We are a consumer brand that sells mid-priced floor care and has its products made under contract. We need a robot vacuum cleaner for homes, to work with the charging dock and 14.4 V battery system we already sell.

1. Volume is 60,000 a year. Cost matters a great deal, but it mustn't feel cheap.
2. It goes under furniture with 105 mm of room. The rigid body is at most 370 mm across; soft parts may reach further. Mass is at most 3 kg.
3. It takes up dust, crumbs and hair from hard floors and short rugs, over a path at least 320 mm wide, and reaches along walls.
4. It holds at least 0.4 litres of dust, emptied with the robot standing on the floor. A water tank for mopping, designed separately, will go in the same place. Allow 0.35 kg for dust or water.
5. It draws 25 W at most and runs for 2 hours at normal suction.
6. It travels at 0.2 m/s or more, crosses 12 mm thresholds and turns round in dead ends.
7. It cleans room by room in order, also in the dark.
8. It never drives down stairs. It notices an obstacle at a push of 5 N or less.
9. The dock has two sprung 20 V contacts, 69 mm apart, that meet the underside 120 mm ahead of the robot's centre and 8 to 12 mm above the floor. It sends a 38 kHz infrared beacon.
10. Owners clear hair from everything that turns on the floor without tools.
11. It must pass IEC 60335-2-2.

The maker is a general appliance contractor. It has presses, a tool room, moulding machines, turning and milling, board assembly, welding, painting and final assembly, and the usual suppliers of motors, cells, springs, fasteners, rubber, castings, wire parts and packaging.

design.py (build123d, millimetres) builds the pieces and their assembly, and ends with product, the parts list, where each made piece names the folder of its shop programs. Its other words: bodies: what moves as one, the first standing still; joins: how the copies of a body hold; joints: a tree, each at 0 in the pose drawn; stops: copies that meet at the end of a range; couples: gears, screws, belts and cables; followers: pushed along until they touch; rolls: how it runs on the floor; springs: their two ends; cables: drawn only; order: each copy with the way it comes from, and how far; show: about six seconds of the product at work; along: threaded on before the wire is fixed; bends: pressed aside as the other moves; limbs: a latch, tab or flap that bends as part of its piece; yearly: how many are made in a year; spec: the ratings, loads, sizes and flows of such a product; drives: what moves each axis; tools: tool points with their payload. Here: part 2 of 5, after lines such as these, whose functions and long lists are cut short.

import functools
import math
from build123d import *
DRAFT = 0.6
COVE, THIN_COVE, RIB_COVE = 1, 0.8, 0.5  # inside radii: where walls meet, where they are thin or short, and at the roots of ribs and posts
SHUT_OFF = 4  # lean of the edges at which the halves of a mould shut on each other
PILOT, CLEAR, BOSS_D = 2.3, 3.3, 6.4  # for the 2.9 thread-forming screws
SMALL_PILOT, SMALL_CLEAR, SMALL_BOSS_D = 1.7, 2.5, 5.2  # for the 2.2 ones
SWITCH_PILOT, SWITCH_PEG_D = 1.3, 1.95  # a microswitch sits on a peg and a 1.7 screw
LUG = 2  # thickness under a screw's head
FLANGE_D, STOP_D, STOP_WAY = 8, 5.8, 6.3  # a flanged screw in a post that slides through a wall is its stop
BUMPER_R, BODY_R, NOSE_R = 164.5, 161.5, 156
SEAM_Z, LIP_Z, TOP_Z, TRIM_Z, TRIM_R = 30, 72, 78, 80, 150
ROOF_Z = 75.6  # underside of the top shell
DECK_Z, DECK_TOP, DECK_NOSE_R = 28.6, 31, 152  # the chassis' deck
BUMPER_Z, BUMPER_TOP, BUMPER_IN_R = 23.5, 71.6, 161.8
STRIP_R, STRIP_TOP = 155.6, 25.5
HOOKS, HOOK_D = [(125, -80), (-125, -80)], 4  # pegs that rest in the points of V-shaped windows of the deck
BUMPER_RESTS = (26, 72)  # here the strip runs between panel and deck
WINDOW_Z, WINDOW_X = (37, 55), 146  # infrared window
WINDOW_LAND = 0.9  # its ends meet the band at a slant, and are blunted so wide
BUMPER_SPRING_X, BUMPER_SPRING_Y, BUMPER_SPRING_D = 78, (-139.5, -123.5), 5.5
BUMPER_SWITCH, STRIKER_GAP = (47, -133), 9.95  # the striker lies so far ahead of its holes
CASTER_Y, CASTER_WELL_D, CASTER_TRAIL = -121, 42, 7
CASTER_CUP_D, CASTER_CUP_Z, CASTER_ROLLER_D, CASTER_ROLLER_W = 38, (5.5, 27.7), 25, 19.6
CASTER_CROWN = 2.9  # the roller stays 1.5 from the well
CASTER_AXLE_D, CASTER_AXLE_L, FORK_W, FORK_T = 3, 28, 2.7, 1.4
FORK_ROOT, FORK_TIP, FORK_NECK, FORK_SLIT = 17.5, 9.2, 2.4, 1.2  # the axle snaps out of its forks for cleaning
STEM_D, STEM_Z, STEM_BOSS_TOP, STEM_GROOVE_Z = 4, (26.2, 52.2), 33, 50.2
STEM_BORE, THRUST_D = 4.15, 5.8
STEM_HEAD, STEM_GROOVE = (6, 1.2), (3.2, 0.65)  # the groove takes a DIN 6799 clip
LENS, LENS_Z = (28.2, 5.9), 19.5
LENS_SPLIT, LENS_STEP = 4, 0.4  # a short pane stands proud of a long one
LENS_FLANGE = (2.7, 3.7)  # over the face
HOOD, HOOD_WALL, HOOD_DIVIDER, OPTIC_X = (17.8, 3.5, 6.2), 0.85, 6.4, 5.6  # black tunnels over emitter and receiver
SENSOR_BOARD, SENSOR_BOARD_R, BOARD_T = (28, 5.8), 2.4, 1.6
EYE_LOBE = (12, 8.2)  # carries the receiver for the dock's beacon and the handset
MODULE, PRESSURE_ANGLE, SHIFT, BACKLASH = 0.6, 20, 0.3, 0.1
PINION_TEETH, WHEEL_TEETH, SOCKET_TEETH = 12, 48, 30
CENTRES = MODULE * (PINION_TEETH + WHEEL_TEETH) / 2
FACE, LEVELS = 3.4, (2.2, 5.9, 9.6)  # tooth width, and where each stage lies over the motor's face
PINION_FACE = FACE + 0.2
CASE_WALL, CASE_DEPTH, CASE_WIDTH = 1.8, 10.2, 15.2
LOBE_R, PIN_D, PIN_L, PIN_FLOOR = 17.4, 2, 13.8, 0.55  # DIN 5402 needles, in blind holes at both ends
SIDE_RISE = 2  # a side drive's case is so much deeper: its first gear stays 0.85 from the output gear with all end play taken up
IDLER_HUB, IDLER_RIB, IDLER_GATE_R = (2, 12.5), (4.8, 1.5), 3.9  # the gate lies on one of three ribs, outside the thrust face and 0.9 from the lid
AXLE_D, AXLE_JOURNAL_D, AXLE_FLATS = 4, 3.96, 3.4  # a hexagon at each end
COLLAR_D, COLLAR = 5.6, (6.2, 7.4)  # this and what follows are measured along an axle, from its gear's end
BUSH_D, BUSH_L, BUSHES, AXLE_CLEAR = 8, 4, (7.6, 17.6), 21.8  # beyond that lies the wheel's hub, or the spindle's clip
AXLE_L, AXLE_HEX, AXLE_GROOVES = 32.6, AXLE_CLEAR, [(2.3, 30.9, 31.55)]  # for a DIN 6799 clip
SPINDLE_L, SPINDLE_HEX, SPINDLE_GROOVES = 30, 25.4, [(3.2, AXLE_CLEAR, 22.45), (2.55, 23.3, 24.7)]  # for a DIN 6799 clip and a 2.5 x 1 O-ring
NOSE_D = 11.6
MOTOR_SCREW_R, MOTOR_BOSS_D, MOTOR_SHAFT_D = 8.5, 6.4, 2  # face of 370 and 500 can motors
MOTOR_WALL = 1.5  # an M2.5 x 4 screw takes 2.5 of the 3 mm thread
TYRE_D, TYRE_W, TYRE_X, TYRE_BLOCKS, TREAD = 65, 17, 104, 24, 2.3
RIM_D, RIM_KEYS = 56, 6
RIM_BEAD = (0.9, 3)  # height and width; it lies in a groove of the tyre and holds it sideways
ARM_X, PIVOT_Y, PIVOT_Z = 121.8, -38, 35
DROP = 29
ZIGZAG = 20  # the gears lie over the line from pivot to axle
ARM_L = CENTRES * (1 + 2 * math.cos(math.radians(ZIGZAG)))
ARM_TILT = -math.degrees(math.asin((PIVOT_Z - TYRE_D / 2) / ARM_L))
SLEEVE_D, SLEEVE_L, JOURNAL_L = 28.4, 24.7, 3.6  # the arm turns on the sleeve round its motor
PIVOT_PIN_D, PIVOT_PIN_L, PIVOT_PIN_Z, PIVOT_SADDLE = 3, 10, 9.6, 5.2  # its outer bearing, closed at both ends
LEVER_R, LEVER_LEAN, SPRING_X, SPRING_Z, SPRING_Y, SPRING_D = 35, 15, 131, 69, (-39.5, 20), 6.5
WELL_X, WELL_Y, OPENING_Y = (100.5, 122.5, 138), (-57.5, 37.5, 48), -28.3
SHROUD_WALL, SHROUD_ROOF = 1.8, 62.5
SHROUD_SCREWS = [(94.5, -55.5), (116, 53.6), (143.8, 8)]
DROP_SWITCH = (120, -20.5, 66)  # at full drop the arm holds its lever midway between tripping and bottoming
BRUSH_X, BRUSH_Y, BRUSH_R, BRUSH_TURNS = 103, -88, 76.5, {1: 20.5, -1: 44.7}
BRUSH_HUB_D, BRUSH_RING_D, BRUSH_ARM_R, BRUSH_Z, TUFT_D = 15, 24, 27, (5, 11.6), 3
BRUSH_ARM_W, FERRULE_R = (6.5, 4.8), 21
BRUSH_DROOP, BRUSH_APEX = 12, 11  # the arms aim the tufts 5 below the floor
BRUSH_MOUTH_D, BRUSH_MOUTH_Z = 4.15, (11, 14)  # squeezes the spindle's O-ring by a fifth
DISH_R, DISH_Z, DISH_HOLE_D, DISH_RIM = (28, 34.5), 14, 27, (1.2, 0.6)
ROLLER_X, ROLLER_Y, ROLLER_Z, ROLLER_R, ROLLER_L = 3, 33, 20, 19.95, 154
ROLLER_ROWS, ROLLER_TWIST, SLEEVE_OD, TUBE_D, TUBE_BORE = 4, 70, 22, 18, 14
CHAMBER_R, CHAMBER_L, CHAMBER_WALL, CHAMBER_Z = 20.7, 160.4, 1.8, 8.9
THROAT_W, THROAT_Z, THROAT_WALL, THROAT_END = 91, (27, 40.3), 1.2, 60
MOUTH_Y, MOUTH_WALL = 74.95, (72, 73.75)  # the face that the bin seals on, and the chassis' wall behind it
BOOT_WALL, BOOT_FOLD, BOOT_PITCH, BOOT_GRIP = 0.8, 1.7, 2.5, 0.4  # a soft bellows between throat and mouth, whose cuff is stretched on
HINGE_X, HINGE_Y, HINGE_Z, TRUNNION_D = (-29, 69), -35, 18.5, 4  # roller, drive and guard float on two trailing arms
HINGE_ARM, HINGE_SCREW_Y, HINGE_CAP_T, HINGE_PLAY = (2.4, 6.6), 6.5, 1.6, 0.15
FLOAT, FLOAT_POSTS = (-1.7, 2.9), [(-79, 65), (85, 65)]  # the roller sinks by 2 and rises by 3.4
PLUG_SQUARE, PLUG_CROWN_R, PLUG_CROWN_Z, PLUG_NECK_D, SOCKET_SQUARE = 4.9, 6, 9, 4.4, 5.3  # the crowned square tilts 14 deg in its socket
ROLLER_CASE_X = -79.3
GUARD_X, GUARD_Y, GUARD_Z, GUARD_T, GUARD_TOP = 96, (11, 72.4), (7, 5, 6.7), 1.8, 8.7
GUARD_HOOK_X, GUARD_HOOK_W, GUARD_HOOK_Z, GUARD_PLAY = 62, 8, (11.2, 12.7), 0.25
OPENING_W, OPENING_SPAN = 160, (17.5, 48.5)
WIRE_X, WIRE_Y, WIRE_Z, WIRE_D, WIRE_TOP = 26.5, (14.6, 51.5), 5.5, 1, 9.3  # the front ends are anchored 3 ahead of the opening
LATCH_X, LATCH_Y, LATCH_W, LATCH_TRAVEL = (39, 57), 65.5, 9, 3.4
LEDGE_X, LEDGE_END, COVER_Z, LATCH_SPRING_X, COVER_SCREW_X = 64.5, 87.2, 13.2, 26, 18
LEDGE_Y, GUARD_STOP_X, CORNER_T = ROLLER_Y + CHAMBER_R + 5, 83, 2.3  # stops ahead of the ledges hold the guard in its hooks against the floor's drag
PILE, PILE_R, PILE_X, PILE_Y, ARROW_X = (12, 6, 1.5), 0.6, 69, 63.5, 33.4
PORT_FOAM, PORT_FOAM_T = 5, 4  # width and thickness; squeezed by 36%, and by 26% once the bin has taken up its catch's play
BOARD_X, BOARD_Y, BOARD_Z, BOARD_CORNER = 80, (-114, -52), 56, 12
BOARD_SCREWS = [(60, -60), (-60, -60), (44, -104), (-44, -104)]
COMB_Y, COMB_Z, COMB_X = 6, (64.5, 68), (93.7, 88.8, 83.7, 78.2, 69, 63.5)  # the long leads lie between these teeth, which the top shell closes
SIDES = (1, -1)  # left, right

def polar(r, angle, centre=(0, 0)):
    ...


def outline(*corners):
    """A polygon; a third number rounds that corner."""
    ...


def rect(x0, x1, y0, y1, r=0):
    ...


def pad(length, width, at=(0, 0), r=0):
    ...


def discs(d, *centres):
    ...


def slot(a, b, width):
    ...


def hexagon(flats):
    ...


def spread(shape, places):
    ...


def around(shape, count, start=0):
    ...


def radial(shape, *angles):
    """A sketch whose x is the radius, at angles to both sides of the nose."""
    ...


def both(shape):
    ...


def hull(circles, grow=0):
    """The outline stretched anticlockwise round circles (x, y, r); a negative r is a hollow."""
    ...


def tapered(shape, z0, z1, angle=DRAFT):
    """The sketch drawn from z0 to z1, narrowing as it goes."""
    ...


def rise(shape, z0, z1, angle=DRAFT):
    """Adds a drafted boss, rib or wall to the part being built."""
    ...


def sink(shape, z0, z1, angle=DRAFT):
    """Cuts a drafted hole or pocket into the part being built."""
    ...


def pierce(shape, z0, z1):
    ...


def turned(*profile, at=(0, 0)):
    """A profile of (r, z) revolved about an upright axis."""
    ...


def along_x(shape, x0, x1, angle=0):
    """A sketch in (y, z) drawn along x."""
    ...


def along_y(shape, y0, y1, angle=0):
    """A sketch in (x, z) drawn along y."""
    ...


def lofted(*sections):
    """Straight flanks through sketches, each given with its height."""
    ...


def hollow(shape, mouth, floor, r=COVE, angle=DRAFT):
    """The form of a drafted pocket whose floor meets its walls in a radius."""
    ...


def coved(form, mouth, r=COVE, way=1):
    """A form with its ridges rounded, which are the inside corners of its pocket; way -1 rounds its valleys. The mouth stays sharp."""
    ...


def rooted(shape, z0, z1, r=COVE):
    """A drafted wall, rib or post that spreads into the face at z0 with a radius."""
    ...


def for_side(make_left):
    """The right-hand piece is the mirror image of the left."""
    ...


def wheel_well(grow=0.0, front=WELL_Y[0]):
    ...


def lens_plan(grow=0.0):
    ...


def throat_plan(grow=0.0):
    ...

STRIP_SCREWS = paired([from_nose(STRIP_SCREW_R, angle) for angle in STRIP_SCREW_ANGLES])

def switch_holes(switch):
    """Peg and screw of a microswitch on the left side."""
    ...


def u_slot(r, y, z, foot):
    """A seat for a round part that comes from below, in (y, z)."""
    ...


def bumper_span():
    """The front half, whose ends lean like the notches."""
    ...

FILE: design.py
def bumper_band(inset=0.0):
    return turned((0, BUMPER_Z), (BUMPER_R - inset, BUMPER_Z), (BUMPER_R - inset - 0.46, BUMPER_TOP), (0, BUMPER_TOP))


def bumper_inside(inset=0.0):
    return turned((0, BUMPER_Z), (BUMPER_IN_R - inset, BUMPER_Z), (BUMPER_IN_R - inset + 0.46, BUMPER_TOP), (0, BUMPER_TOP))


def window_way(grow=0.0):
    return along_y(rect(-WINDOW_X - grow, WINDOW_X + grow, WINDOW_Z[0] - grow, WINDOW_Z[1] + grow, 3 + grow), -180, -40)


def window_lands():
    x = WINDOW_X + WINDOW_LAND
    return along_y(rect(-x - 1, x + 1, *WINDOW_Z, 3), -180, -math.sqrt((BUMPER_R - 0.2) ** 2 - x ** 2))


def make_bumper():
    x, (seat_y, _), (switch_x, switch_y) = BUMPER_SPRING_X, BUMPER_SPRING_Y, BUMPER_SWITCH
    within, striker_y = discs(2 * BUMPER_IN_R + 1.6), switch_y - STRIKER_GAP
    with BuildPart() as bumper:
        add(turned((BUMPER_IN_R, BUMPER_Z), (BUMPER_R - 0.6, BUMPER_Z), (BUMPER_R, BUMPER_Z + 0.8), (BUMPER_R - 0.46, BUMPER_TOP, 1), (BUMPER_IN_R + 0.46, BUMPER_TOP)))
        add(tapered(bumper_span(), BUMPER_Z, BUMPER_TOP), mode=Mode.INTERSECT)
        webs = [Location((*at, 0), math.degrees(math.atan2(at[1], at[0]))) for at in STRIP_SCREWS]
        rise(discs(SMALL_BOSS_D - 0.4, *STRIP_SCREWS) + spread(rect(1.5, 3.6, -0.9, 0.9), webs), STRIP_TOP + 1.2, STRIP_TOP + 8)
        sink(discs(SMALL_PILOT + 0.05, *STRIP_SCREWS), STRIP_TOP + 1.2, STRIP_TOP + 8)
        seats = rect(x - 4, x + 4, seat_y - 1.6, seat_y) + rect(x - 0.9, x + 0.9, -150, seat_y) + rect(x - 1.6, x + 1.6, seat_y, seat_y + 4)
        rise(both(seats) & within, DECK_Z, DECK_TOP, 0)  # the springs' tongues
        rise(both(rect(switch_x - 8, switch_x + 8, striker_y - 1.8, striker_y) + spread(rect(-0.9, 0.9, -170, striker_y - 1), [Pos(switch_x + dx, 0) for dx in (-4, 4)])) & within, DECK_TOP + 1.5, DECK_TOP + 4.3, 0)  # strikers
        add([window_way(), window_lands()], mode=Mode.SUBTRACT)
    return bumper.part


def make_bumper_window():
    (low, top), r = WINDOW_Z, BUMPER_IN_R
    ends = lambda x: tapered(outline((-x, -66), (4 - x, -180), (x - 4, -180), (x, -66)), BUMPER_Z, BUMPER_TOP, 0)
    with BuildPart() as window:
        add(turned((0, low + 0.2), (r - 1, low + 0.2), (r + 4, low + 0.6), (r + 4, top - 0.6), (r - 1, top - 0.2), (0, top - 0.2)) & bumper_band(0.1) & window_way(-0.15) & ends(WINDOW_X - 0.1))
        add(turned((0, low - 1.5), (r - 1, low - 1.5), (r + 1, low - 1.3), (r + 1, top + 1.3), (r - 1, top + 1.5), (0, top + 1.5)) & bumper_inside(0.05) & ends(WINDOW_X + 1))  # flange, glued behind the band
        add(bumper_inside(1.05), mode=Mode.SUBTRACT)
    return window.part


def make_bumper_strip():
    tabs = [Location((*at, 0), math.degrees(math.atan2(at[1], at[0]))) for at in HOOKS]
    with BuildPart() as strip:
        rise(((discs(2 * BUMPER_IN_R - 0.3) - discs(2 * STRIP_R)) & bumper_span()) + spread(rect(-4, 10, -4, 4, 2), tabs) + radial(rect(DECK_NOSE_R - 1.5, STRIP_R + 2, -3, 3, 1), *BUMPER_RESTS), BUMPER_Z, STRIP_TOP, 0)
        rise(radial(rect(DECK_NOSE_R - 1.5, STRIP_R + 4, -0.9, 0.9), *BUMPER_RESTS), STRIP_TOP, DECK_Z - 0.25)
        rise(discs(HOOK_D, *HOOKS), STRIP_TOP, DECK_TOP)
        rise(discs(SMALL_BOSS_D + 0.8, *STRIP_SCREWS) & discs(2 * BUMPER_IN_R - 0.3), STRIP_TOP, STRIP_TOP + 1.2, 0)
        pierce(discs(4.5, *STRIP_SCREWS), BUMPER_Z, STRIP_TOP - 0.3)
        pierce(discs(SMALL_CLEAR, *STRIP_SCREWS), BUMPER_Z, DECK_Z)
    return strip.part


# ================================================================ caster
def caster_pocket(grow=0.0):
    half = CASTER_ROLLER_W / 2 + 0.8 + grow
    return tapered(rect(-half, half, CASTER_TRAIL - CASTER_ROLLER_D / 2 - 0.8 - grow, 30, 2 + grow), CASTER_CUP_Z[0] - 1, STEM_Z[0] + grow)


def caster_room():
    (low, top), r = CASTER_CUP_Z, CASTER_CUP_D / 2 - 1.5
    room = turned((0, low + 1.5), (r - 0.22, low + 1.5, 7.5), (r, top), (0, top))
    room &= tapered(rect(-25, 25, -25, CASTER_TRAIL + 4), top, low)
    return coved(room - caster_pocket(1.5) - tapered(rect(-25, 25, CASTER_TRAIL - 5.4, 20), low, FORK_ROOT + 1.5), top, RIB_COVE)


def caster_fork(side):
    """Two prongs with a neck under the axle; a slit over it lets them bend from the root."""
    r, inner, z = CASTER_AXLE_D / 2, CASTER_ROLLER_W / 2 + 0.8, CASTER_ROLLER_D / 2
    prongs = outline((-r - FORK_T, FORK_ROOT), (0.1 - r - FORK_T, FORK_TIP), (r + FORK_T - 0.1, FORK_TIP), (r + FORK_T, FORK_ROOT))
    way = both(outline((0, FORK_TIP), (r + 0.2, FORK_TIP), (FORK_NECK / 2, z - 1.5), (FORK_NECK / 2, z), (0, z))) + discs(CASTER_AXLE_D, (0, z))
    end = FORK_SLIT / 2 - 0.05
    slit = outline((-FORK_SLIT / 2, z), (FORK_SLIT / 2, z), (end, FORK_ROOT, RIB_COVE), (-end, FORK_ROOT, RIB_COVE))
    flanks = tapered(rect(side * inner, side * (inner + FORK_W), -10, 20), FORK_ROOT, FORK_TIP)
    return along_x(Pos(CASTER_TRAIL, 0) * (prongs - way - slit), -20, 20) & flanks


def fork_room():
    half, front = CASTER_AXLE_L / 2 + 0.4, CASTER_TRAIL - CASTER_AXLE_D / 2 - FORK_T - 1.1
    return tapered(rect(-half, half, front, 25) + rect(-25, 25, CASTER_TRAIL + 2.4, 25), CASTER_CUP_Z[0] - 1, FORK_ROOT)


def make_caster_cup():
    (low, top), r = CASTER_CUP_Z, CASTER_CUP_D / 2
    with BuildPart() as cup:
        add(turned((0, low), (r - 0.24, low, 9), (r, top), (0, top)))
        add([caster_room(), coved(caster_pocket(), low - 1, THIN_COVE), fork_room()], mode=Mode.SUBTRACT)
        add([caster_fork(side) for side in SIDES])
        add(rooted(discs(9), top, STEM_BOSS_TOP - 0.6, THIN_COVE))
        rise(discs(THRUST_D), STEM_BOSS_TOP - 0.6, STEM_BOSS_TOP, 0)
        pierce(discs(STEM_D - 0.06), STEM_Z[0], STEM_BOSS_TOP)
    return cup.part


def make_caster_roller():
    r, half = CASTER_ROLLER_D / 2, CASTER_ROLLER_W / 2
    end, inside = r - CASTER_CROWN, r - CASTER_CROWN - 1.2
    with BuildPart() as roller:
        with BuildSketch(Plane.XZ):
            with BuildLine():
                ThreePointArc((end, -half), (r, 0), (end, half))
                Polyline((end, half), (inside, half), (inside - 0.16, 1), (3.6, 1), (3.5, half + 0.3), (1.68, half + 0.3), (1.58, 0), (1.68, -half - 0.3), (3.5, -half - 0.3), (3.6, -1), (inside - 0.16, -1), (inside, -half), (end, -half))
            make_face()
        revolve(axis=Axis.Z)
    return roller.part


def make_caster_stem():
    r, length, groove = STEM_D / 2, STEM_Z[1] - STEM_Z[0], STEM_GROOVE_Z - STEM_Z[0]
    (head_d, head_h), (neck_d, neck_w) = STEM_HEAD, STEM_GROOVE
    with BuildPart() as stem:
        add(turned((0, -head_h), (head_d / 2, -head_h, 0.3), (head_d / 2, 0), (r, 0), (r, length - 0.3), (r - 0.3, length), (0, length)))
        pierce(discs(head_d) - discs(neck_d), groove, groove + neck_w)
    return stem.part


def make_sensor_lens():
    height = DECK_Z - BOARD_T - LENS_Z
    with BuildPart() as lens:
        rise(lens_plan(), LENS_FLANGE[1], 0)
        rise(lens_plan(), LENS_FLANGE[1], height)
        rise(lens_plan(1.1) & rect(-20, 20, -1.5, 10), *LENS_FLANGE, 0)  # lies over the panel's collar
        add(coved(tapered(lens_plan(-1.1), height, 1.2), height, RIB_COVE), mode=Mode.SUBTRACT)
        rise(lens_plan(-0.5) & rect(-20, -LENS_SPLIT, -5, 5), 0, -LENS_STEP, 0)
    return lens.part


def make_mirrored_lens():
    return for_side(make_sensor_lens)


def hood_tunnels():
    length, width, height = HOOD
    bore = width - 2 * HOOD_WALL
    return [tapered(both(rect(HOOD_DIVIDER / 2, length / 2 - HOOD_WALL, -bore / 2, bore / 2)), 0, height), tapered(pad(HOOD_DIVIDER - 2 * HOOD_WALL, bore), 0, height - HOOD_WALL)]


def make_sensor_hood():
    """Its divider is wide enough to hide the emitter's image in the lens, or in the bumper's window, from the receiver."""
    with BuildPart() as hood:
        rise(pad(*HOOD[:2]), 0, HOOD[2])
        fillet(hood.faces().sort_by(Axis.Z)[-1].edges(), RIB_COVE)  # clears the corners of the lens
        add(hood_tunnels(), mode=Mode.SUBTRACT)
    return hood.part


def eye_plan():
    (length, width), (lobe, reach), r = SENSOR_BOARD, EYE_LOBE, SENSOR_BOARD_R
    half = [(length / 2, -width / 2, r), (length / 2, width / 2, r), (lobe / 2, width / 2, 1), (lobe / 2, reach, 1)]
    return outline(*half, *[(-x, y, radius) for x, y, radius in half[::-1]])


def make_eye_board():
    with BuildPart() as board:
        rise(eye_plan(), 0, BOARD_T, 0)
    return board.part


def make_sensor_board():
    with BuildPart() as board:
        with BuildSketch():
            RectangleRounded(*SENSOR_BOARD, SENSOR_BOARD_R)
        extrude(amount=BOARD_T)
    return board.part


def board_corners():
    (front, back), x, c = BOARD_Y, BOARD_X, BOARD_CORNER
    return [(-x, back), (-x, front + c), (c - x, front), (x - c, front), (x, front + c), (x, back)]


def make_main_board():
    with BuildPart() as board:
        rise(outline(*board_corners()), 0, BOARD_T, 0)
        pierce(discs(3.2, *BOARD_SCREWS), 0, BOARD_T)
    return board.part


# ================================================================ gears and their cases
@functools.cache
def teeth(count, shift):
    """Involute teeth, one of them on +x."""
    alpha, pitch = math.radians(PRESSURE_ANGLE), MODULE * count / 2
    base, tip, root = pitch * math.cos(alpha), pitch + MODULE * (1 + shift), pitch - MODULE * (1.25 - shift)
    involute = lambda a: math.tan(a) - a
    thick = (math.pi / 2 + 2 * shift * math.tan(alpha) - BACKLASH / 2 / MODULE) / count + involute(alpha)
    half = lambda r: math.degrees(thick - involute(math.acos(min(1, base / r))))
    flank = (root, (root + tip) / 2, tip) if root > base else (root, base + 0.3 * (tip - base), tip)
    edges = []
    for k in range(count):
        up, down = ([polar(r, k * 360 / count + way * half(r)) for r in flank] for way in (-1, 1))
        edges += [Edge.make_three_point_arc(*up), Edge.make_line(up[2], down[2]), Edge.make_three_point_arc(*down[::-1]), Edge.make_line(down[0], polar(root, (k + 1) * 360 / count - half(root)))]
    return Sketch([Face(Wire(edges))])


def meshed(turn, a, b, own, other):
    """How far the gear at b is turned to mesh with the one at a."""
    line = math.degrees(math.atan2(b[1] - a[1], b[0] - a[0]))
    return line + 180 - 180 / other - (turn - line) * own / other


def make_pinion(shaft=MOTOR_SHAFT_D):
    with BuildPart() as pinion:
        rise(teeth(PINION_TEETH, SHIFT), 0, PINION_FACE, 0)
        pierce(discs(shaft - 0.08), 0, PINION_FACE)  # pressed on a knurl
    return pinion.part


def make_roller_pinion():
    return make_pinion(DC_MOTOR_SHAFT)


def gear_wheel(width=FACE):
    rise(teeth(WHEEL_TEETH, -SHIFT), 0, width, 0)
    pierce(discs(23.5) - discs(11), width - 1.5, width)


def make_compound_gear():
    with BuildPart() as gear:
        gear_wheel()
        rise(teeth(PINION_TEETH, SHIFT), FACE, LEVELS[1] - LEVELS[0] + FACE, 0)
        pierce(discs(PIN_D + 0.12), 0, CASE_WIDTH)
    return gear.part


def make_idler_gear():
    reach, thick = IDLER_RIB
    with BuildPart() as gear:
        gear_wheel(FACE - 0.4)
        for end in IDLER_HUB:
            rise(discs(5.4), 0, end - SOCKET_LEVEL)
        rise(around(rect(2, reach, -thick / 2, thick / 2), 3), FACE - 0.4, IDLER_HUB[1] - SOCKET_LEVEL)
        pierce(discs(PIN_D + 0.12), -CASE_WIDTH, CASE_WIDTH)
    return gear.part


def make_output_gear():
    with BuildPart() as gear:
        gear_wheel()
        rise(discs(5.8), FACE, COLLAR[0])
        pierce(hexagon(AXLE_FLATS - 0.08), 0, COLLAR[0])
    return gear.part


def axle(length, hexagon_from, grooves):
    with BuildPart() as shaft:
        rise(hexagon(AXLE_FLATS), 0, length, 0)
        rise(discs(AXLE_JOURNAL_D), COLLAR[1], hexagon_from, 0)
        add(turned((0, 0), (1.6, 0), (2.1, 0.5), (2.1, length - 0.5), (1.6, length), (0, length)), mode=Mode.INTERSECT)
        rise(discs(COLLAR_D), *COLLAR, 0)
        for d, start, end in grooves:
            pierce(discs(COLLAR_D) - discs(d), start, end)
    return shaft.part


def make_wheel_axle():
    return axle(AXLE_L, AXLE_HEX, AXLE_GROOVES)


def make_brush_spindle():
    return axle(SPINDLE_L, SPINDLE_HEX, SPINDLE_GROOVES)


def ear_centres(ears):
    return [polar(r + 2.5, angle, (x, y)) for x, y, r, angle in ears]


def ear_plan(ears):
    with BuildSketch() as sketch:
        for (x, y, r, angle), centre in zip(ears, ear_centres(ears)):
            add(slot(polar(r - 2, angle, (x, y)), centre, SMALL_BOSS_D))
    return sketch.sketch


def case_room(lobes, floor):
    """Room inside the half of a gear case whose outer face lies at floor."""
    return hollow(hull(lobes, -CASE_WALL), CASE_DEPTH, floor + math.copysign(CASE_WALL, CASE_DEPTH - floor), CASE_WALL / 2)


def case_half(lobes, ears, floor, bosses=False):
    """A tray from the seam to floor, with lugs for the screws or with bosses that take their threads."""
    way = math.copysign(1, floor - CASE_DEPTH)
    rise(hull(lobes), CASE_DEPTH, floor)
    rise(ear_plan(ears), CASE_DEPTH, floor if bosses else CASE_DEPTH + way * LUG, DRAFT if bosses else 0)
    add(case_room(lobes, floor), mode=Mode.SUBTRACT)
    if bosses:
        sink(discs(SMALL_PILOT + 0.1, *ear_centres(ears)), CASE_DEPTH, floor)
    else:
        pierce(discs(SMALL_CLEAR, *ear_centres(ears)), CASE_DEPTH, floor)


def pin_seats(floor, hole, *seats):
    """Bosses (place, height of their face) that shut the gears' pins in; a hole that only guides its pin widens toward the gears."""
    for at, face in seats:
        rise(discs(5.2, at), floor + math.copysign(1, CASE_DEPTH - floor), face)
    sink(discs(hole, *(at for at, _ in seats)), floor + math.copysign(PIN_FLOOR, CASE_DEPTH - floor), CASE_WIDTH if floor < CASE_DEPTH else 0, -DRAFT if hole > PIN_D else 0)


def motor_seat(at, angle, screw_r=MOTOR_SCREW_R, boss=MOTOR_BOSS_D, floor=0):
    pierce(discs(boss + 0.1, at) + discs(2.8, polar(screw_r, angle, at), polar(-screw_r, angle, at)), floor, floor + CASE_WALL)
    pierce(discs(2 * screw_r + 5.6, at), floor + MOTOR_WALL, floor + CASE_WALL + 0.3)


def bearing_seat(d, mouth, floor, at=(0, 0)):
    """A lead-in, then 2.4 mm without draft that grip."""
    knee = floor + math.copysign(2.4, mouth - floor)
    return turned((0, mouth), (d / 2 + 0.25, mouth), (d / 2, knee), (d / 2, floor), (0, floor), at=at)


def bush_bores(at, start, way):
    """Two seats for 4 x 8 x 4 bushes and the passage between them, for an axle that begins at start."""
    (a, b), z = BUSHES, lambda along: start + way * along
    return [bearing_seat(BUSH_D - 0.08, z(a), z(a + BUSH_L), at), tapered(discs(6.2, at), z(a + BUSH_L), z(b)), bearing_seat(BUSH_D - 0.08, z(b + BUSH_L), z(b), at)]


GEARS_END = LEVELS[2] + FACE

# ================================================================ wheel modules; an arm's x points aft, its y up and its z outboard
ARM_AXLE = polar(ARM_L, ARM_TILT)
ARM_FIRST = polar(CENTRES, ARM_TILT + ZIGZAG)
ARM_SECOND = polar(CENTRES, ARM_TILT, ARM_FIRST)
ARM_LOBES = [(0, 0, 15.7), (20, -32, -20), (*ARM_AXLE, 18), (*ARM_SECOND, LOBE_R), (*ARM_FIRST, LOBE_R)]
ARM_EARS = [(0, 0, 15.7, 240), (*ARM_AXLE, 18, 45), (*ARM_FIRST, LOBE_R, 122)]
ARM_MOTOR_TURN = ARM_TILT + ZIGZAG + 90
LEVER = polar(LEVER_R, 90 + LEVER_LEAN)
AXLE_Y = PIVOT_Y + ARM_AXLE[0]


def arm_motor_bore():
    return hollow(discs(25.4), -SLEEVE_L, 0, THIN_COVE, 1)


def make_left_arm():
    eye = (SPRING_Y[0] - PIVOT_Y - 2.6, SPRING_Z - PIVOT_Z)
    with BuildPart() as arm:
        rise(slot((0, 0), LEVER, 3.2) + discs(6, LEVER), CASE_DEPTH, 0)  # lever for the spring, the stop and the drop switch
        rise(outline(polar(13, 104), polar(31, 105), polar(13, 150)), CASE_DEPTH, CASE_DEPTH - LUG, 0)
        rise(slot(LEVER, eye, 5.2), CASE_DEPTH, CASE_DEPTH - LUG, 0)
        pierce(discs(2.2, eye), CASE_DEPTH - LUG, CASE_DEPTH)
        sink(discs(2.6, LEVER), CASE_DEPTH, 0)
        case_half(ARM_LOBES, ARM_EARS, 0, bosses=True)
        rise(discs(SLEEVE_D + 2.4), 0, JOURNAL_L - SLEEVE_L, 1)
        rise(discs(SLEEVE_D), JOURNAL_L - SLEEVE_L, -SLEEVE_L, 1)
        add(arm_motor_bore(), mode=Mode.SUBTRACT)
        add(rooted(discs(NOSE_D, ARM_AXLE), 0, GEARS_END - BUSHES[1] - BUSH_L))
        rise(discs(NOSE_D, ARM_AXLE), 1, GEARS_END - BUSHES[0])
        add(bush_bores(ARM_AXLE, GEARS_END, -1), mode=Mode.SUBTRACT)
        pin_seats(0, PIN_D - 0.03, (ARM_FIRST, LEVELS[0] - 0.1), (ARM_SECOND, LEVELS[1] - 0.1))
        motor_seat((0, 0), ARM_MOTOR_TURN)
    return arm.part


def make_left_arm_cover():
    with BuildPart() as cover:
        case_half(ARM_LOBES, ARM_EARS, CASE_WIDTH)
        fillet(cover.faces().sort_by(Axis.Z)[-1].edges(), 2)
        pin_seats(CASE_WIDTH, PIN_D + 0.04, (ARM_FIRST, LEVELS[2] - 0.1), (ARM_SECOND, GEARS_END + 0.15))
        rise(discs(6, ARM_AXLE), CASE_WIDTH - 1, GEARS_END + 0.15, 0)
        rise(discs(6.6), CASE_WIDTH, PIVOT_PIN_Z - 1.4)  # holds the pivot pin
        rise(discs(7), CASE_WIDTH, CASE_WIDTH + 0.7, 0)
        pierce(discs(PIVOT_PIN_D - 0.03), PIVOT_PIN_Z, CASE_WIDTH + 1)
    return cover.part


def make_right_arm():
    return for_side(make_left_arm)


def make_right_arm_cover():
    return for_side(make_left_arm_cover)


def shroud_shape(inset):
    """The shroud's outside, or the room under it."""
    (x0, x1, x2), grow, hood_r = WELL_X, SHROUD_WALL - inset, TYRE_D / 2 + 2 + SHROUD_WALL - inset
    low = tapered(wheel_well(grow), PIVOT_Z, SHROUD_ROOF - inset)
    hood = tapered(rect(x0 - grow, x1 + grow, AXLE_Y - 28, AXLE_Y + 28), PIVOT_Z, TOP_Z) & along_x(discs(2 * hood_r, (AXLE_Y, TYRE_D / 2)), x0 - 5, x2)
    anchor = tapered(rect(SPRING_X - 5 + inset, SPRING_X + 5 - inset, SPRING_Y[1] + inset, SPRING_Y[1] + 12 - inset), SHROUD_ROOF - SHROUD_WALL - 1, SPRING_Z + 1.5 - inset)
    return low + hood + anchor


def shroud_bearings():
    (x0, _, x2), axis = WELL_X, (PIVOT_Y, PIVOT_Z)
    return [along_x(discs(SLEEVE_D + 0.5, axis), x0 - 5, x0 + 1), along_x(discs(PIVOT_PIN_D + 0.2, axis), x2 - 1, x2 + PIVOT_SADDLE - 1.4)]


def make_left_shroud():
    (x0, _, x2), (peg, screw), switch_z = WELL_X, switch_holes(DROP_SWITCH), DROP_SWITCH[2]
    lean = math.radians(DROP - LEVER_LEAN)
    stop_y = PIVOT_Y + (SHROUD_ROOF - PIVOT_Z) * math.tan(lean) + 1.6 / math.cos(lean)
    with BuildPart() as shroud:
        add(coved(shroud_shape(0), PIVOT_Z, THIN_COVE, -1))
        add(tapered(rect(x0 - 3.4, x0 - 1, PIVOT_Y - 18, PIVOT_Y + 18), PIVOT_Z, SHROUD_ROOF) & along_x(discs(SLEEVE_D + 5, (PIVOT_Y, PIVOT_Z)), x0 - 5, x0))
        rise(rect(x2 + 1, x2 + PIVOT_SADDLE, PIVOT_Y - 3.5, PIVOT_Y + 3.5), PIVOT_Z, PIVOT_Z + 3.6)
        for at, toward in zip(SHROUD_SCREWS, ((5, 0), (0, -5), (-5, 0))):
            rise(slot(at, (at[0] + toward[0], at[1] + toward[1]), BOSS_D), PIVOT_Z, PIVOT_Z + LUG, 0)
        add([coved(shroud_shape(SHROUD_WALL), PIVOT_Z, THIN_COVE), *shroud_bearings()], mode=Mode.SUBTRACT)
        rise(rect(ARM_X + 3, x2 - 2, PIVOT_Y + ARM_SECOND[0] - 0.9, PIVOT_Y + ARM_SECOND[0] + 0.9), SHROUD_ROOF - 1, PIVOT_Z + ARM_SECOND[1] + LOBE_R + 0.02)  # upper stop
        rise(discs(3.8, peg, screw), SHROUD_ROOF, switch_z)
        rise(discs(SWITCH_PEG_D, peg), switch_z, switch_z + 3, 0)
        sink(discs(SWITCH_PILOT + 0.05, screw), switch_z, switch_z - 4.2)
        pierce(rect(ARM_X - 0.8, ARM_X + CASE_DEPTH + 0.8, PIVOT_Y - 14, stop_y), SHROUD_ROOF - SHROUD_WALL - 0.5, SHROUD_ROOF)  # its rear end is the lower stop
        pierce(discs(2.4, (SPRING_X, SPRING_Y[1] + 3.2)), SHROUD_ROOF, TOP_Z)
        pierce(discs(CLEAR, *SHROUD_SCREWS), PIVOT_Z, PIVOT_Z + LUG)
    return shroud.part


def comb_blade():
    """The comb's arm, and the widening room under it."""
    arm = rect(-WELL_X[0] + 0.5, 1.2 - COMB_X[-1], COMB_Y - 1, COMB_Y + 1)
    return tapered(arm, *COMB_Z) + tapered(arm, COMB_Z[0], PIVOT_Z, -SHUT_OFF)


def comb_teeth(places):
    return tapered(spread(pad(1.4, 1.6), [Pos(x, COMB_Y) for x in places]), COMB_Z[0] + 1.5, ROOF_Z - 0.4)


def make_right_shroud():
    """With a comb that carries the leads over the floating deck's drive."""
    (under, over), wall, tip = COMB_Z, SHROUD_WALL - WELL_X[0], 1.2 - COMB_X[-1]
    bracket = outline((wall - 1, PIVOT_Z), (wall + 0.1, PIVOT_Z), (wall + 2.2, under), (tip, under), (tip, over), (wall - 1, over))
    left = make_left_shroud()
    with BuildPart() as shroud:
        add(left.mirror(Plane.YZ))
        add(along_y(bracket, COMB_Y - 4, COMB_Y + 4) & comb_blade())
        add(comb_teeth([-x for x in COMB_X]))
    return shroud.part


def rim_keys():
    return around(rect(RIM_D / 2 - 1, RIM_D / 2 + RIM_BEAD[0] - 0.1, -1.2, 1.2), RIM_KEYS)


def rim_bead():
    (height, width), r, z = RIM_BEAD, RIM_D / 2, TYRE_W / 2
    return turned((0, z - width / 2), (r + height - 0.1, z - width / 2), (r + height, z), (r + height - 0.1, z + width / 2), (0, z + width / 2))


def make_wheel_hub():
    boss = ARM_X + GEARS_END - AXLE_CLEAR - TYRE_X
    with BuildPart() as hub:
        for edge in (0, TYRE_W):
            rise(discs(RIM_D) + rim_keys(), TYRE_W / 2, edge)
        add(rim_bead())
        add(hollow(discs(RIM_D - 4), TYRE_W, 2, angle=1), mode=Mode.SUBTRACT)
        rise(discs(8), 2, boss)
        rise(around(rect(3, RIM_D / 2 - 1.5, -0.65, 0.65), RIM_KEYS, 30), 2, boss - 0.5)
        pierce(hexagon(AXLE_FLATS - 0.04), 0, boss)
    return hub.part


def make_tyre():
    r, row = TYRE_D / 2, (TYRE_W - 1.2) / 2
    block = outline((r - TREAD - 0.5, -2.9), (r + 0.2, -2.2), (r + 0.2, 2.2), (r - TREAD - 0.5, 2.9)) & discs(TYRE_D)
    with BuildPart() as tyre:
        rise(discs(TYRE_D - 2 * TREAD), 0, TYRE_W, 0)
        rise(around(block, TYRE_BLOCKS), 0, row, 0)
        rise(around(block, TYRE_BLOCKS, 180 / TYRE_BLOCKS), TYRE_W, TYRE_W - row, 0)
        sink(discs(RIM_D - 1.2) + rim_keys(), TYRE_W, 0)  # stretched over the hub
        add(rim_bead(), mode=Mode.SUBTRACT)
    return tyre.part


# ================================================================ side brushes; a gear case's x points inboard and its z down
SIDE_FIRST, SIDE_SECOND = polar(CENTRES, 30), polar(CENTRES, -30)
SIDE_LOBES = [(0, 0, LOBE_R), (*SIDE_SECOND, LOBE_R), (*SIDE_FIRST, LOBE_R)]
SIDE_EARS = [(*polar(CENTRES / 2, 30), LOBE_R, 120), (*polar(CENTRES / 2, -30), LOBE_R, -120), (SIDE_FIRST[0], 0, LOBE_R, 0)]

SIDE_TOP, SIDE_NOSE = DECK_TOP + CASE_WIDTH, LEVELS[2] + BUSHES[1] + BUSH_L


def make_side_case():
    with BuildPart() as case:
        case_half(SIDE_LOBES, SIDE_EARS, -SIDE_RISE)
        pin_seats(-SIDE_RISE, PIN_D + 0.04, (SIDE_FIRST, LEVELS[0] - SIDE_RISE / 2 - 0.1), (SIDE_SECOND, LEVELS[1] - 0.1))
        motor_seat((0, 0), 120, floor=-SIDE_RISE)
    return case.part


def side_nose_room():
    return hollow(discs(DISH_HOLE_D - 4) - discs(NOSE_D), CASE_WIDTH - CASE_WALL, SIDE_NOSE - 1.6, CASE_WALL / 2)


def make_side_base():
    with BuildPart() as base:
        case_half(SIDE_LOBES, SIDE_EARS, CASE_WIDTH)
        rise(discs(DISH_HOLE_D - 0.4), CASE_WIDTH, SIDE_NOSE)
        add([side_nose_room(), *bush_bores((0, 0), LEVELS[2], 1)], mode=Mode.SUBTRACT)
        sink(discs(BUSH_D + 0.6), CASE_WIDTH - CASE_WALL, LEVELS[2] + BUSHES[0])
        pin_seats(CASE_WIDTH, PIN_D - 0.03, (SIDE_FIRST, LEVELS[2] - SIDE_RISE / 2 - 0.1), (SIDE_SECOND, GEARS_END + 0.15))
    return base.part


def make_brush_hub():
    (low, top), (floor, lip), r, mouth = BRUSH_Z, BRUSH_MOUTH_Z, BRUSH_HUB_D / 2, BRUSH_MOUTH_D / 2
    with BuildPart() as hub:
        add(turned((0, low), (r - 0.08, low, 2), (r, top), (r - 1.4, top), (r - 1.47, low + 1.6), (3.6, low + 1.6), (3.52, lip), (0, lip)))
        rise(around(rect(r - 0.5, r + 1.2, -1, 1), 3, 60), top, top - 3)  # keys for the rubber
        add(turned((0, floor), (mouth - 0.03, floor), (mouth, lip - 0.6), (mouth + 0.35, lip), (0, lip)), mode=Mode.SUBTRACT)
        pierce(hexagon(AXLE_FLATS + 0.1), low + 1.6, floor)
    return hub.part


SOCKET_WAY = Location((0, 0, BRUSH_APEX), (0, BRUSH_DROOP, 0))  # its x runs down an arm


def tuft_root():
    return SOCKET_WAY * along_x(discs(TUFT_D), BRUSH_ARM_R - 10, BRUSH_ARM_R + 1.5)


def make_brush_arms():
    (low, top), (root, neck) = BRUSH_Z, BRUSH_ARM_W
    hub = make_brush_hub()
    arm = Plane.YZ * lofted((pad(root, 4.7, r=2), BRUSH_HUB_D / 2 + 1.6), (pad(neck, 4.7, r=2), FERRULE_R)) + along_x(pad(neck + 0.4, 5.1, r=2.2), FERRULE_R, BRUSH_ARM_R + 0.5)
    with BuildPart() as arms:
        add(turned((BRUSH_HUB_D / 2 - 0.5, low + 1.4), (BRUSH_RING_D / 2, low + 1.4, 1.8), (BRUSH_RING_D / 2 - 0.1, top), (BRUSH_HUB_D / 2 - 0.5, top)))
        add([Rot(0, 0, 120 * k) * SOCKET_WAY * arm for k in range(3)])
        add([hub, *(Rot(0, 0, 120 * k) * tuft_root() for k in range(3))], mode=Mode.SUBTRACT)
    return arms.part


def make_tuft():
    knee = (SOCKET_WAY * Pos(BRUSH_ARM_R + 0.9, 0, 0)).position
    length, sag, fan = BRUSH_R - knee.X, knee.Z - 0.95, 4.2
    comb = [(0, -1.1)]
    for k in range(6):
        comb += [(length, fan * (k / 3 - 1)), (length, fan * (k / 3 - 1) + 1.05), (12 + 5 * (k % 2), (k - 2) * 0.55)]
    with BuildPart() as tuft:
        add(tuft_root())
        with Locations(Location(knee, (0, math.degrees(math.asin(sag / length)), 0))):
            add(tapered(outline(*comb[:-1], (0, 1.1)), -0.9, 0.9, 0))
    return tuft.part


# ================================================================ main roller; its z runs along the axis, from the apex
APEX = 45 - ROLLER_TWIST / 2  # where a blade stands at the apex


def chevron(section, turn):
    """A section twisted from the apex to both ends."""
    face = Rot(0, 0, turn) * section.face()
    half = Solid.extrude_linear_with_rotation(face, (0, 0, 0), (0, 0, ROLLER_L / 2), ROLLER_TWIST)
    return half.fuse(half.mirror(Plane.XY))


def bristle_groove(outer):
    return chevron(outline(polar(10, -9), polar(outer, -9), polar(outer, 9), polar(10, 9)), APEX + 45)


def make_roller_blades():
    blade = chevron(outline((10, -0.9), (ROLLER_R, -0.6), (ROLLER_R, 0.6), (10, 0.9)), APEX)
    groove = bristle_groove(12)
    with BuildPart() as blades:
        Cylinder(SLEEVE_OD / 2, ROLLER_L)
        add([Rot(0, 0, k * 360 / ROLLER_ROWS) * blade for k in range(ROLLER_ROWS)])
        add([Rot(0, 0, k * 360 / ROLLER_ROWS) * groove for k in range(ROLLER_ROWS)], mode=Mode.SUBTRACT)
        Cylinder(TUBE_D / 2, ROLLER_L, mode=Mode.SUBTRACT)
        for x in (-WIRE_X, WIRE_X):  # the guard's wires pass here
            pierce(discs(50) - discs(2 * (ROLLER_Z - WIRE_Z - WIRE_D)), x - 1, x + 1)
    return blades.part


def make_bristle_row():
    places = [z for z in (k * 4 + 2.5 for k in range(19)) if abs(z - WIRE_X) > 2]
    with BuildPart() as row:
        add(bristle_groove(11.8))
        with Locations(*[Rot(0, 0, APEX + 45 + 2 * ROLLER_TWIST * z / ROLLER_L) * Pos(11.2, 0, end * z) * Rot(0, 90, 0) for z in places for end in SIDES]):
            Cone(1.3, 1.95, ROLLER_R - 11.3, align=(Align.CENTER, Align.CENTER, Align.MIN))
    return row.part


def make_roller_tube():
    with BuildPart() as tube:
        Cylinder(TUBE_D / 2, ROLLER_L)
        Cylinder(TUBE_BORE / 2, ROLLER_L, mode=Mode.SUBTRACT)
    return tube.part


def roller_plug():
    """Spigot and flange; z points out of the tube's end."""
    rise(discs(TUBE_BORE - 0.05), 0, -8)
    add(turned((0, 0), (14.5, 0), (14.5, 0.95), (TUBE_BORE / 2, 1.5), (0, 1.5)))
    sink(discs(TUBE_BORE - 3.4), -8, 0)


def make_drive_plug():
    start, end = PLUG_CROWN_Z - 1.6, PLUG_CROWN_Z + 2.3
    with BuildSketch() as crown:  # in (across, along)
        with Locations((PLUG_SQUARE / 2 - PLUG_CROWN_R, PLUG_CROWN_Z)):
            Circle(PLUG_CROWN_R)
        add(rect(0, 5, start, end), mode=Mode.INTERSECT)
        mirror(about=Plane.YZ)
    corners = turned((0, start), (2.9, start), (3.2, PLUG_CROWN_Z), (2.6, end), (0, end))
    with BuildPart() as plug:
        roller_plug()
        rise(discs(7.6), 1.5, 4.5)
        rise(discs(PLUG_NECK_D), 4.5, start, 0)
        add(along_x(crown.sketch, -4, 4) & along_y(crown.sketch, -4, 4) & corners)
        sink(discs(1.7), 0, end - 1.3)
    return plug.part


def make_idle_plug():
    with BuildPart() as plug:
        roller_plug()
        rise(discs(7.4), 1.5, 4.2)
        rise(discs(5.85), 4.2, 5.5)
        pierce(discs(4.06), 0, 5.5)
    return plug.part


END_CAP_X, END_CAP_D, END_CAP_L = ROLLER_X + ROLLER_L / 2 + 5.5, 12.6, 7


def make_end_cap():
    with BuildPart() as cap:  # seat for a 684 bearing
        rise(discs(END_CAP_D), 0, END_CAP_L)
        add(bearing_seat(8.92, 0, 4), mode=Mode.SUBTRACT)
        sink(discs(7.4), 4, END_CAP_L - 1.6)
    return cap.part


# ---- roller drive; its x points forward, its y up and its z to the right
ROLLER_OUT = (-ROLLER_Y, ROLLER_Z)
ROLLER_IDLER = polar(MODULE * (WHEEL_TEETH + SOCKET_TEETH) / 2, 62, ROLLER_OUT)
ROLLER_FIRST = polar(CENTRES, 2, ROLLER_IDLER)
ROLLER_MOTOR = polar(CENTRES, -45, ROLLER_FIRST)
ROLLER_LOBES = [(*ROLLER_OUT, 12.4), (-12, 7, -11), (*ROLLER_MOTOR, 13.2), (*ROLLER_FIRST, LOBE_R), (*ROLLER_IDLER, LOBE_R)]
ROLLER_EARS = [(*ROLLER_MOTOR, 13.2, -55), (*ROLLER_FIRST, LOBE_R, 62), (*ROLLER_IDLER, LOBE_R, 130)]
ROLLER_MOUNT_EAR = (*ROLLER_IDLER, LOBE_R, 167)
ROLLER_MOUNTS = [(-20, 51.5), (-8, 24), *ear_centres([ROLLER_MOUNT_EAR])]
ROLLER_PEGS, ROLLER_PEG_D = [polar(10.2, angle, ROLLER_OUT) for angle in (0, 180)], 3  # they locate the bearing on the housing
SOCKET_LEVEL, LID_BUSH_Z = 6.3, CASE_WIDTH - CASE_WALL - BUSH_L


def make_roller_case():
    with BuildPart() as case:
        case_half(ROLLER_LOBES, ROLLER_EARS, 0, bosses=True)
        rise(discs(22.6, ROLLER_OUT), 1, 6)
        add(bearing_seat(18.91, 6, 1, ROLLER_OUT), mode=Mode.SUBTRACT)  # for a 6800 bearing
        sink(discs(16, ROLLER_OUT), 1, 0)
        rise(discs(SMALL_BOSS_D, *ROLLER_MOUNTS[:2]), 1, SOCKET_LEVEL - 0.4)
        add(tapered(ear_plan([ROLLER_MOUNT_EAR]), CASE_DEPTH, 0) - case_room(ROLLER_LOBES, 0))
        sink(discs(SMALL_PILOT + 0.1, *ROLLER_MOUNTS), 0, CASE_DEPTH)
        add([turned((0, 0), (ROLLER_PEG_D / 2, 0), (ROLLER_PEG_D / 2, -1.5), (ROLLER_PEG_D / 2 - 0.4, -1.9), (0, -1.9), at=at) for at in ROLLER_PEGS])
        pin_seats(0, PIN_D - 0.03, (ROLLER_FIRST, LEVELS[0] - 0.1), (ROLLER_IDLER, IDLER_HUB[0] - 0.1))
        motor_seat(ROLLER_MOTOR, 45, DC_MOTOR_SCREWS[1], DC_MOTOR_BOSS)  # face of a 385 motor
    return case.part


def make_roller_case_lid():
    with BuildPart() as lid:
        case_half(ROLLER_LOBES, ROLLER_EARS, CASE_WIDTH)
        pin_seats(CASE_WIDTH, PIN_D + 0.04, (ROLLER_FIRST, LEVELS[2] - 0.1), (ROLLER_IDLER, IDLER_HUB[1] + 0.2))
        rise(discs(NOSE_D, ROLLER_OUT), CASE_WIDTH - 1, LID_BUSH_Z)
        add(bearing_seat(BUSH_D - 0.08, LID_BUSH_Z, LID_BUSH_Z + BUSH_L, ROLLER_OUT), mode=Mode.SUBTRACT)
    return lid.part


def make_socket_gear():
    with BuildPart() as gear:
        rise(teeth(SOCKET_TEETH, SHIFT), SOCKET_LEVEL, LEVELS[1] + FACE, 0)
        rise(discs(12), SOCKET_LEVEL, 6, 0)
        rise(discs(10.04), 6, 0.6, 0)
        rise(discs(AXLE_JOURNAL_D), LEVELS[1] + FACE, GEARS_END, 0)
        sink(pad(SOCKET_SQUARE, SOCKET_SQUARE, r=0.5), 0.6, 7.2)
        add(turned((0, 0.6), (3.6, 0.6), (2.5, 2.3), (0, 2.3)), mode=Mode.SUBTRACT)  # flared for the tilted neck
    return gear.part


def chamber_section(grow):
    r = CHAMBER_R + grow
    return discs(2 * r, (ROLLER_Y, ROLLER_Z)) & rect(0, 70, ROLLER_Z, 50)


def chamber(grow, x0, x1):
    """The hood over the roller: a half round on two drafted walls."""
    r = CHAMBER_R + grow
    foot = r + (ROLLER_Z - CHAMBER_Z) * math.tan(math.radians(DRAFT))
    section = chamber_section(grow) + outline((ROLLER_Y - r, ROLLER_Z), (ROLLER_Y - foot, CHAMBER_Z), (ROLLER_Y + foot, CHAMBER_Z), (ROLLER_Y + r, ROLLER_Z))
    return along_x(section, x0 - 2, x1 + 2) & tapered(rect(x0, x1, 0, 70), CHAMBER_Z, 60)


def throat_bore():
    return along_y(throat_plan(), THROAT_END, ROLLER_Y, DRAFT)


def housing_cores():
    """What is hollowed from below."""
    x0, x1, cap_r = ROLLER_X - CHAMBER_L / 2, ROLLER_X + CHAMBER_L / 2, END_CAP_D / 2 + 0.1
    notch = lambda r: u_slot(r, ROLLER_Y, ROLLER_Z, CHAMBER_Z)
    cradle = along_x(notch(cap_r), END_CAP_X - 2, 100) & tapered(rect(END_CAP_X - 0.4, END_CAP_X + END_CAP_L + 0.4, 0, 70), CHAMBER_Z, 40)
    bevel = along_y(outline((x0 - 0.9, CHAMBER_Z), (x0 + 1, CHAMBER_Z), (x0 + 1, ROLLER_Z - 3), (x0 + 0.2, ROLLER_Z - 3)), ROLLER_Y - 15, ROLLER_Y + 15, 0)  # for the tilted roller's flange
    groove = tapered(pad(1.8, 3, (END_CAP_X + END_CAP_L, ROLLER_Y)), CHAMBER_Z, ROLLER_Z + 1.5)  # for the stub of the end cap's gate
    return [coved(chamber(0, x0, x1), CHAMBER_Z, THIN_COVE), cradle, along_x(notch(4.4), x0 - 5, END_CAP_X), bevel, groove, tapered(discs(5.2, *FLOAT_POSTS), CHAMBER_Z, POST_SHOULDER - 1.8)]


POST_LEVER = FLOAT_POSTS[0][1] + 2.5 - HINGE_Y
POST_TOP, POST_SHOULDER = (z - POST_LEVER * math.sin(math.radians(angle)) for z, angle in zip((DECK_TOP, DECK_Z), FLOAT))
END_PLATE_TOP = ROLLER_MOUNTS[0][1] + 3
HINGE_ARMS = [x + way * (SMALL_BOSS_D + HINGE_ARM[0] + 0.4) / 2 for x, way in zip(HINGE_X, (-1, 1))]


def end_plate_face(z):
    """Where the inner face of the plate that carries the gear case lies."""
    return ROLLER_X - CHAMBER_L / 2 + 0.1 - (z - CHAMBER_Z) * math.tan(math.radians(DRAFT))


def end_plate_holes():
    holes = discs(SMALL_CLEAR, *[(-u, v) for u, v in ROLLER_MOUNTS]) + discs(ROLLER_PEG_D + 0.08, *[(-u, v) for u, v in ROLLER_PEGS])
    return along_x(holes, ROLLER_CASE_X - 1, ROLLER_X - CHAMBER_L / 2 + 0.3)


def hook_windows():
    low, top = GUARD_HOOK_Z
    return along_y(at_roller(pad(GUARD_HOOK_W + 1.6, top - low + 0.9, (GUARD_HOOK_X, (low + top) / 2 + 0.15))), ROLLER_Y - CHAMBER_R - 3, ROLLER_Y - CHAMBER_R + 0.1)


def hinge_arm(x, bearing_x):
    (thick, high), root = HINGE_ARM, ROLLER_Y - CHAMBER_R - 1
    blade = [tapered(rect(x - thick / 2, x + thick / 2, HINGE_Y - high, root), HINGE_Z, HINGE_Z + end * high / 2) for end in SIDES]
    gusset = tapered(outline((x, HINGE_Y + 11), (x + 10, root), (x, root)), HINGE_Z - 0.9, HINGE_Z + 0.9, 0)
    trunnion = along_x(discs(TRUNNION_D, (HINGE_Y, HINGE_Z)), x, bearing_x + math.copysign(2, bearing_x - x))
    return [(blade[0] + blade[1]) & along_x(slot((HINGE_Y, HINGE_Z), (ROLLER_Y, HINGE_Z), high), x - 2, x + 2), gusset, trunnion]


def make_roller_housing():
    x0, x1, rear, top = ROLLER_X - CHAMBER_L / 2, ROLLER_X + CHAMBER_L / 2, ROLLER_Y + CHAMBER_R + 1, END_PLATE_TOP
    ledges = rect(LEDGE_X, CHAMBER_L / 2 - 1.5, rear, GUARD_Y[1] - 1.5) + rect(LEDGE_X + 8, LEDGE_END, LEDGE_Y, GUARD_Y[1] - 1.5)
    ledge_bevel = both(outline((LEDGE_X - 0.1, CHAMBER_Z - 0.1), (LEDGE_X + 0.5, CHAMBER_Z - 0.1), (LEDGE_X - 0.1, CHAMBER_Z + 1)))
    with BuildPart() as housing:
        add(chamber(CHAMBER_WALL, x0 - 3, x1 + CHAMBER_WALL))
        plate = outline((5.3, HINGE_Z), (5.5, 30), (16, top, 3), (24, top, 3), (45, 47.5, 3), (45.3, HINGE_Z))
        add(along_x(plate, -85, -70) & along_y(outline((-85, CHAMBER_Z), (end_plate_face(CHAMBER_Z), CHAMBER_Z), (end_plate_face(top), top), (-85, top)), 0, 70))  # carries the gear case
        pierce(rect(-120, ROLLER_CASE_X, 0, 70), 0, top)
        add(along_y(throat_plan(THROAT_WALL), THROAT_END, ROLLER_Y, -DRAFT))
        add(tapered(rect(x1, END_CAP_X + END_CAP_L + 2.2, 0, 70), CHAMBER_Z, 40) & chamber(END_CAP_D / 2 + 2 - CHAMBER_R, x1 - 4, 100))
        add(tapered(at_roller(ledges), CHAMBER_Z, CHAMBER_Z + 1.9, 0) - along_y(Pos(ROLLER_X, 0) * ledge_bevel, LATCH_Y - 6, LATCH_Y + 6))  # for the latches
        rise(discs(STOP_D + 2.6, *FLOAT_POSTS), CHAMBER_Z + 1, POST_SHOULDER)  # its shoulder stops the rise, its screw the fall
        rise(discs(STOP_D, *FLOAT_POSTS), POST_SHOULDER, POST_TOP)
        rise(at_roller(rect(CHAMBER_L / 2 - 3.3, CHAMBER_L / 2 - 1.5, rear, LATCH_Y - 0.5)), CHAMBER_Z + 1, ROLLER_Z - 2)  # ribs
        for x, bearing_x in zip(HINGE_ARMS, HINGE_X):
            add(hinge_arm(x, bearing_x))
        add([*housing_cores(), throat_bore(), end_plate_holes(), hook_windows()], mode=Mode.SUBTRACT)
        sink(discs(PILOT + 0.05, *FLOAT_POSTS), POST_TOP, POST_TOP - 10)
    return housing.part


def boot_form(wall, grip=0.0):
    """The boot's inside, or with its wall the outside; z runs forward from the mouth."""
    folds = [(throat_plan(wall + BOOT_FOLD * (k % 2)), MOUTH_Y - THROAT_END - BOOT_PITCH * (5 - k)) for k in range(5)]
    cuff = [(throat_plan(wall + THROAT_WALL - grip), MOUTH_Y - THROAT_END + z) for z in (0, 3)]
    return lofted((throat_plan(wall), 0), *folds, *cuff)


def make_boot():
    with BuildPart() as boot:
        add(boot_form(BOOT_WALL))
        rise(throat_plan(PORT_FOAM), 0, MOUTH_Y - MOUTH_WALL[1], 0)
        add(boot_form(0, BOOT_GRIP), mode=Mode.SUBTRACT)
    return boot.part


# ---- guard
def over_guard(lift=0.0):
    """All that lies over the guard's underside."""
    front, sole, rear = (z + lift for z in GUARD_Z)
    return along_x(outline((0, front + 1.3), (28, sole, 40), (56, sole), (59, rear), (80, rear), (80, 30), (0, 30)), -110, 110)


def at_roller(shape):
    return spread(both(shape), [Pos(ROLLER_X, 0)])


def make_guard():
    (front, rear), (inner, outer), plate = GUARD_Y, LATCH_X, GUARD_Z[2] + GUARD_T
    wires = [(ROLLER_X + side * WIRE_X, y) for side in SIDES for y in WIRE_Y]
    with BuildPart() as guard:
        rise(rect(-GUARD_X, GUARD_X, front, rear, 1), GUARD_TOP, 4)
        add(over_guard(), mode=Mode.INTERSECT)
        add(tapered(rect(1.2 - GUARD_X, GUARD_X - 1.2, front + 1.3, rear - 1.3), GUARD_TOP, 4) & over_guard(GUARD_T), mode=Mode.SUBTRACT)
        rise(at_roller(rect(CHAMBER_L / 2, CHAMBER_L / 2 + 1.6, front + 1, 56)) + rect(-78, 84, 53.9, 55.5), GUARD_Z[1] + 2.2, GUARD_TOP, 0)
        add(tapered(at_roller(rect(CHAMBER_L / 2, CHAMBER_L / 2 + 1.6, 20, 56)) + rect(-78, 84, 53.9, 55.5), GUARD_Z[1] + 1.7, GUARD_TOP, 0) & over_guard(1))
        rise(pad(END_CAP_L - 1.5, 2, (END_CAP_X + END_CAP_L / 2, ROLLER_Y)), GUARD_Z[1] + 1, ROLLER_Z - END_CAP_D / 2)  # keeps the end cap in
        add(tapered(discs(3.4, *wires), GUARD_Z[1], WIRE_TOP) & over_guard(1))
        lands = along_x(outline((0, GUARD_Z[0] + 1), (27, GUARD_Z[1] - 0.3, 40), (60, GUARD_Z[1] - 0.3, 30), (80, GUARD_Z[2] + 0.5), (80, 30), (0, 30)), -110, 110)
        add((tapered(rect(-GUARD_X, GUARD_X, front, rear, 1), GUARD_TOP, 4) & lands & tapered(at_roller(rect(OPENING_W / 2, 110, 0, 80)), GUARD_TOP, 4)) - over_guard(0.5))  # skids at both ends
        wall, (under, over) = ROLLER_Y - CHAMBER_R + GUARD_PLAY, GUARD_HOOK_Z
        hook = outline((front + 1, GUARD_TOP - 0.8), (wall + 1.8, GUARD_TOP - 0.8), (wall + 1.6, over), (front - 0.2, over), (front - 0.2, under), (wall, under), (wall, GUARD_TOP), (front + 1, GUARD_TOP))
        add(along_x(hook, -110, 110) & tapered(at_roller(pad(GUARD_HOOK_W, 20, (GUARD_HOOK_X, front))), GUARD_TOP - 0.8, over))  # they reach into windows of the housing
        x, stop, y = LEDGE_END + GUARD_PLAY, LEDGE_Y - GUARD_PLAY / 2, rear - 1.5 + GUARD_PLAY
        funnel = lofted(*((rect(ROLLER_X - x - flare, ROLLER_X + x + flare, stop - flare, y + flare / 3), z) for flare, z in ((0, GUARD_TOP), (0.02, CHAMBER_Z + 1.4), (1.2, COVER_Z))))
        corner = rect(x, x + CORNER_T, stop, rear) + rect(x - 8, x + 1, y, rear) + rect(GUARD_STOP_X, x + CORNER_T, stop - CORNER_T, stop)
        add((tapered(at_roller(corner), GUARD_Z[1] + 1, COVER_Z) & over_guard(1)) - funnel)  # corners that centre it on the housing and stop it fore and aft
        guides = rect(LATCH_SPRING_X - 1.4, outer + 5, LATCH_Y - 6.8, LATCH_Y + 6.8) - rect(LATCH_SPRING_X, inner - 5, LATCH_Y - 2.3, LATCH_Y + 2.3) - rect(inner - 5, 80, LATCH_Y - 5.6, LATCH_Y + 5.6) - both(rect(0, inner - 6.4, LATCH_Y - 8, LATCH_Y - 3.7) + rect(0, inner - 6.4, LATCH_Y + 3.7, LATCH_Y + 8))
        rise(at_roller(guides + discs(SMALL_BOSS_D, (COVER_SCREW_X, LATCH_Y))), plate - 0.5, COVER_Z)
        sink(at_roller(discs(SMALL_PILOT + 0.05, (COVER_SCREW_X, LATCH_Y))), COVER_Z, plate - 0.6)
        pierce(rect(ROLLER_X - OPENING_W / 2, ROLLER_X + OPENING_W / 2, *OPENING_SPAN), 0, GUARD_TOP + 2)
        add(along_x(discs(2 * ROLLER_R + 0.8, (ROLLER_Y, ROLLER_Z)), ROLLER_X - OPENING_W / 2, ROLLER_X + OPENING_W / 2), mode=Mode.SUBTRACT)
        pierce(at_roller(rect(inner, outer, LATCH_Y - LATCH_W / 2, LATCH_Y + LATCH_W / 2)), 0, plate)
        pierce(at_roller(rect(WIRE_X - 0.6, WIRE_X + 0.6, OPENING_SPAN[1] - 1, WIRE_Y[1] + 0.6)), 0, WIRE_Z + 1.1)
        pierce(discs(WIRE_D + 0.05, *wires), 0, WIRE_TOP)
        pierce(at_roller(outline((ARROW_X - 1.8, LATCH_Y), (ARROW_X + 1.6, LATCH_Y - 2), (ARROW_X + 1.6, LATCH_Y + 2))), 0, GUARD_Z[2] + 0.8)  # the way the latches open
    return guard.part
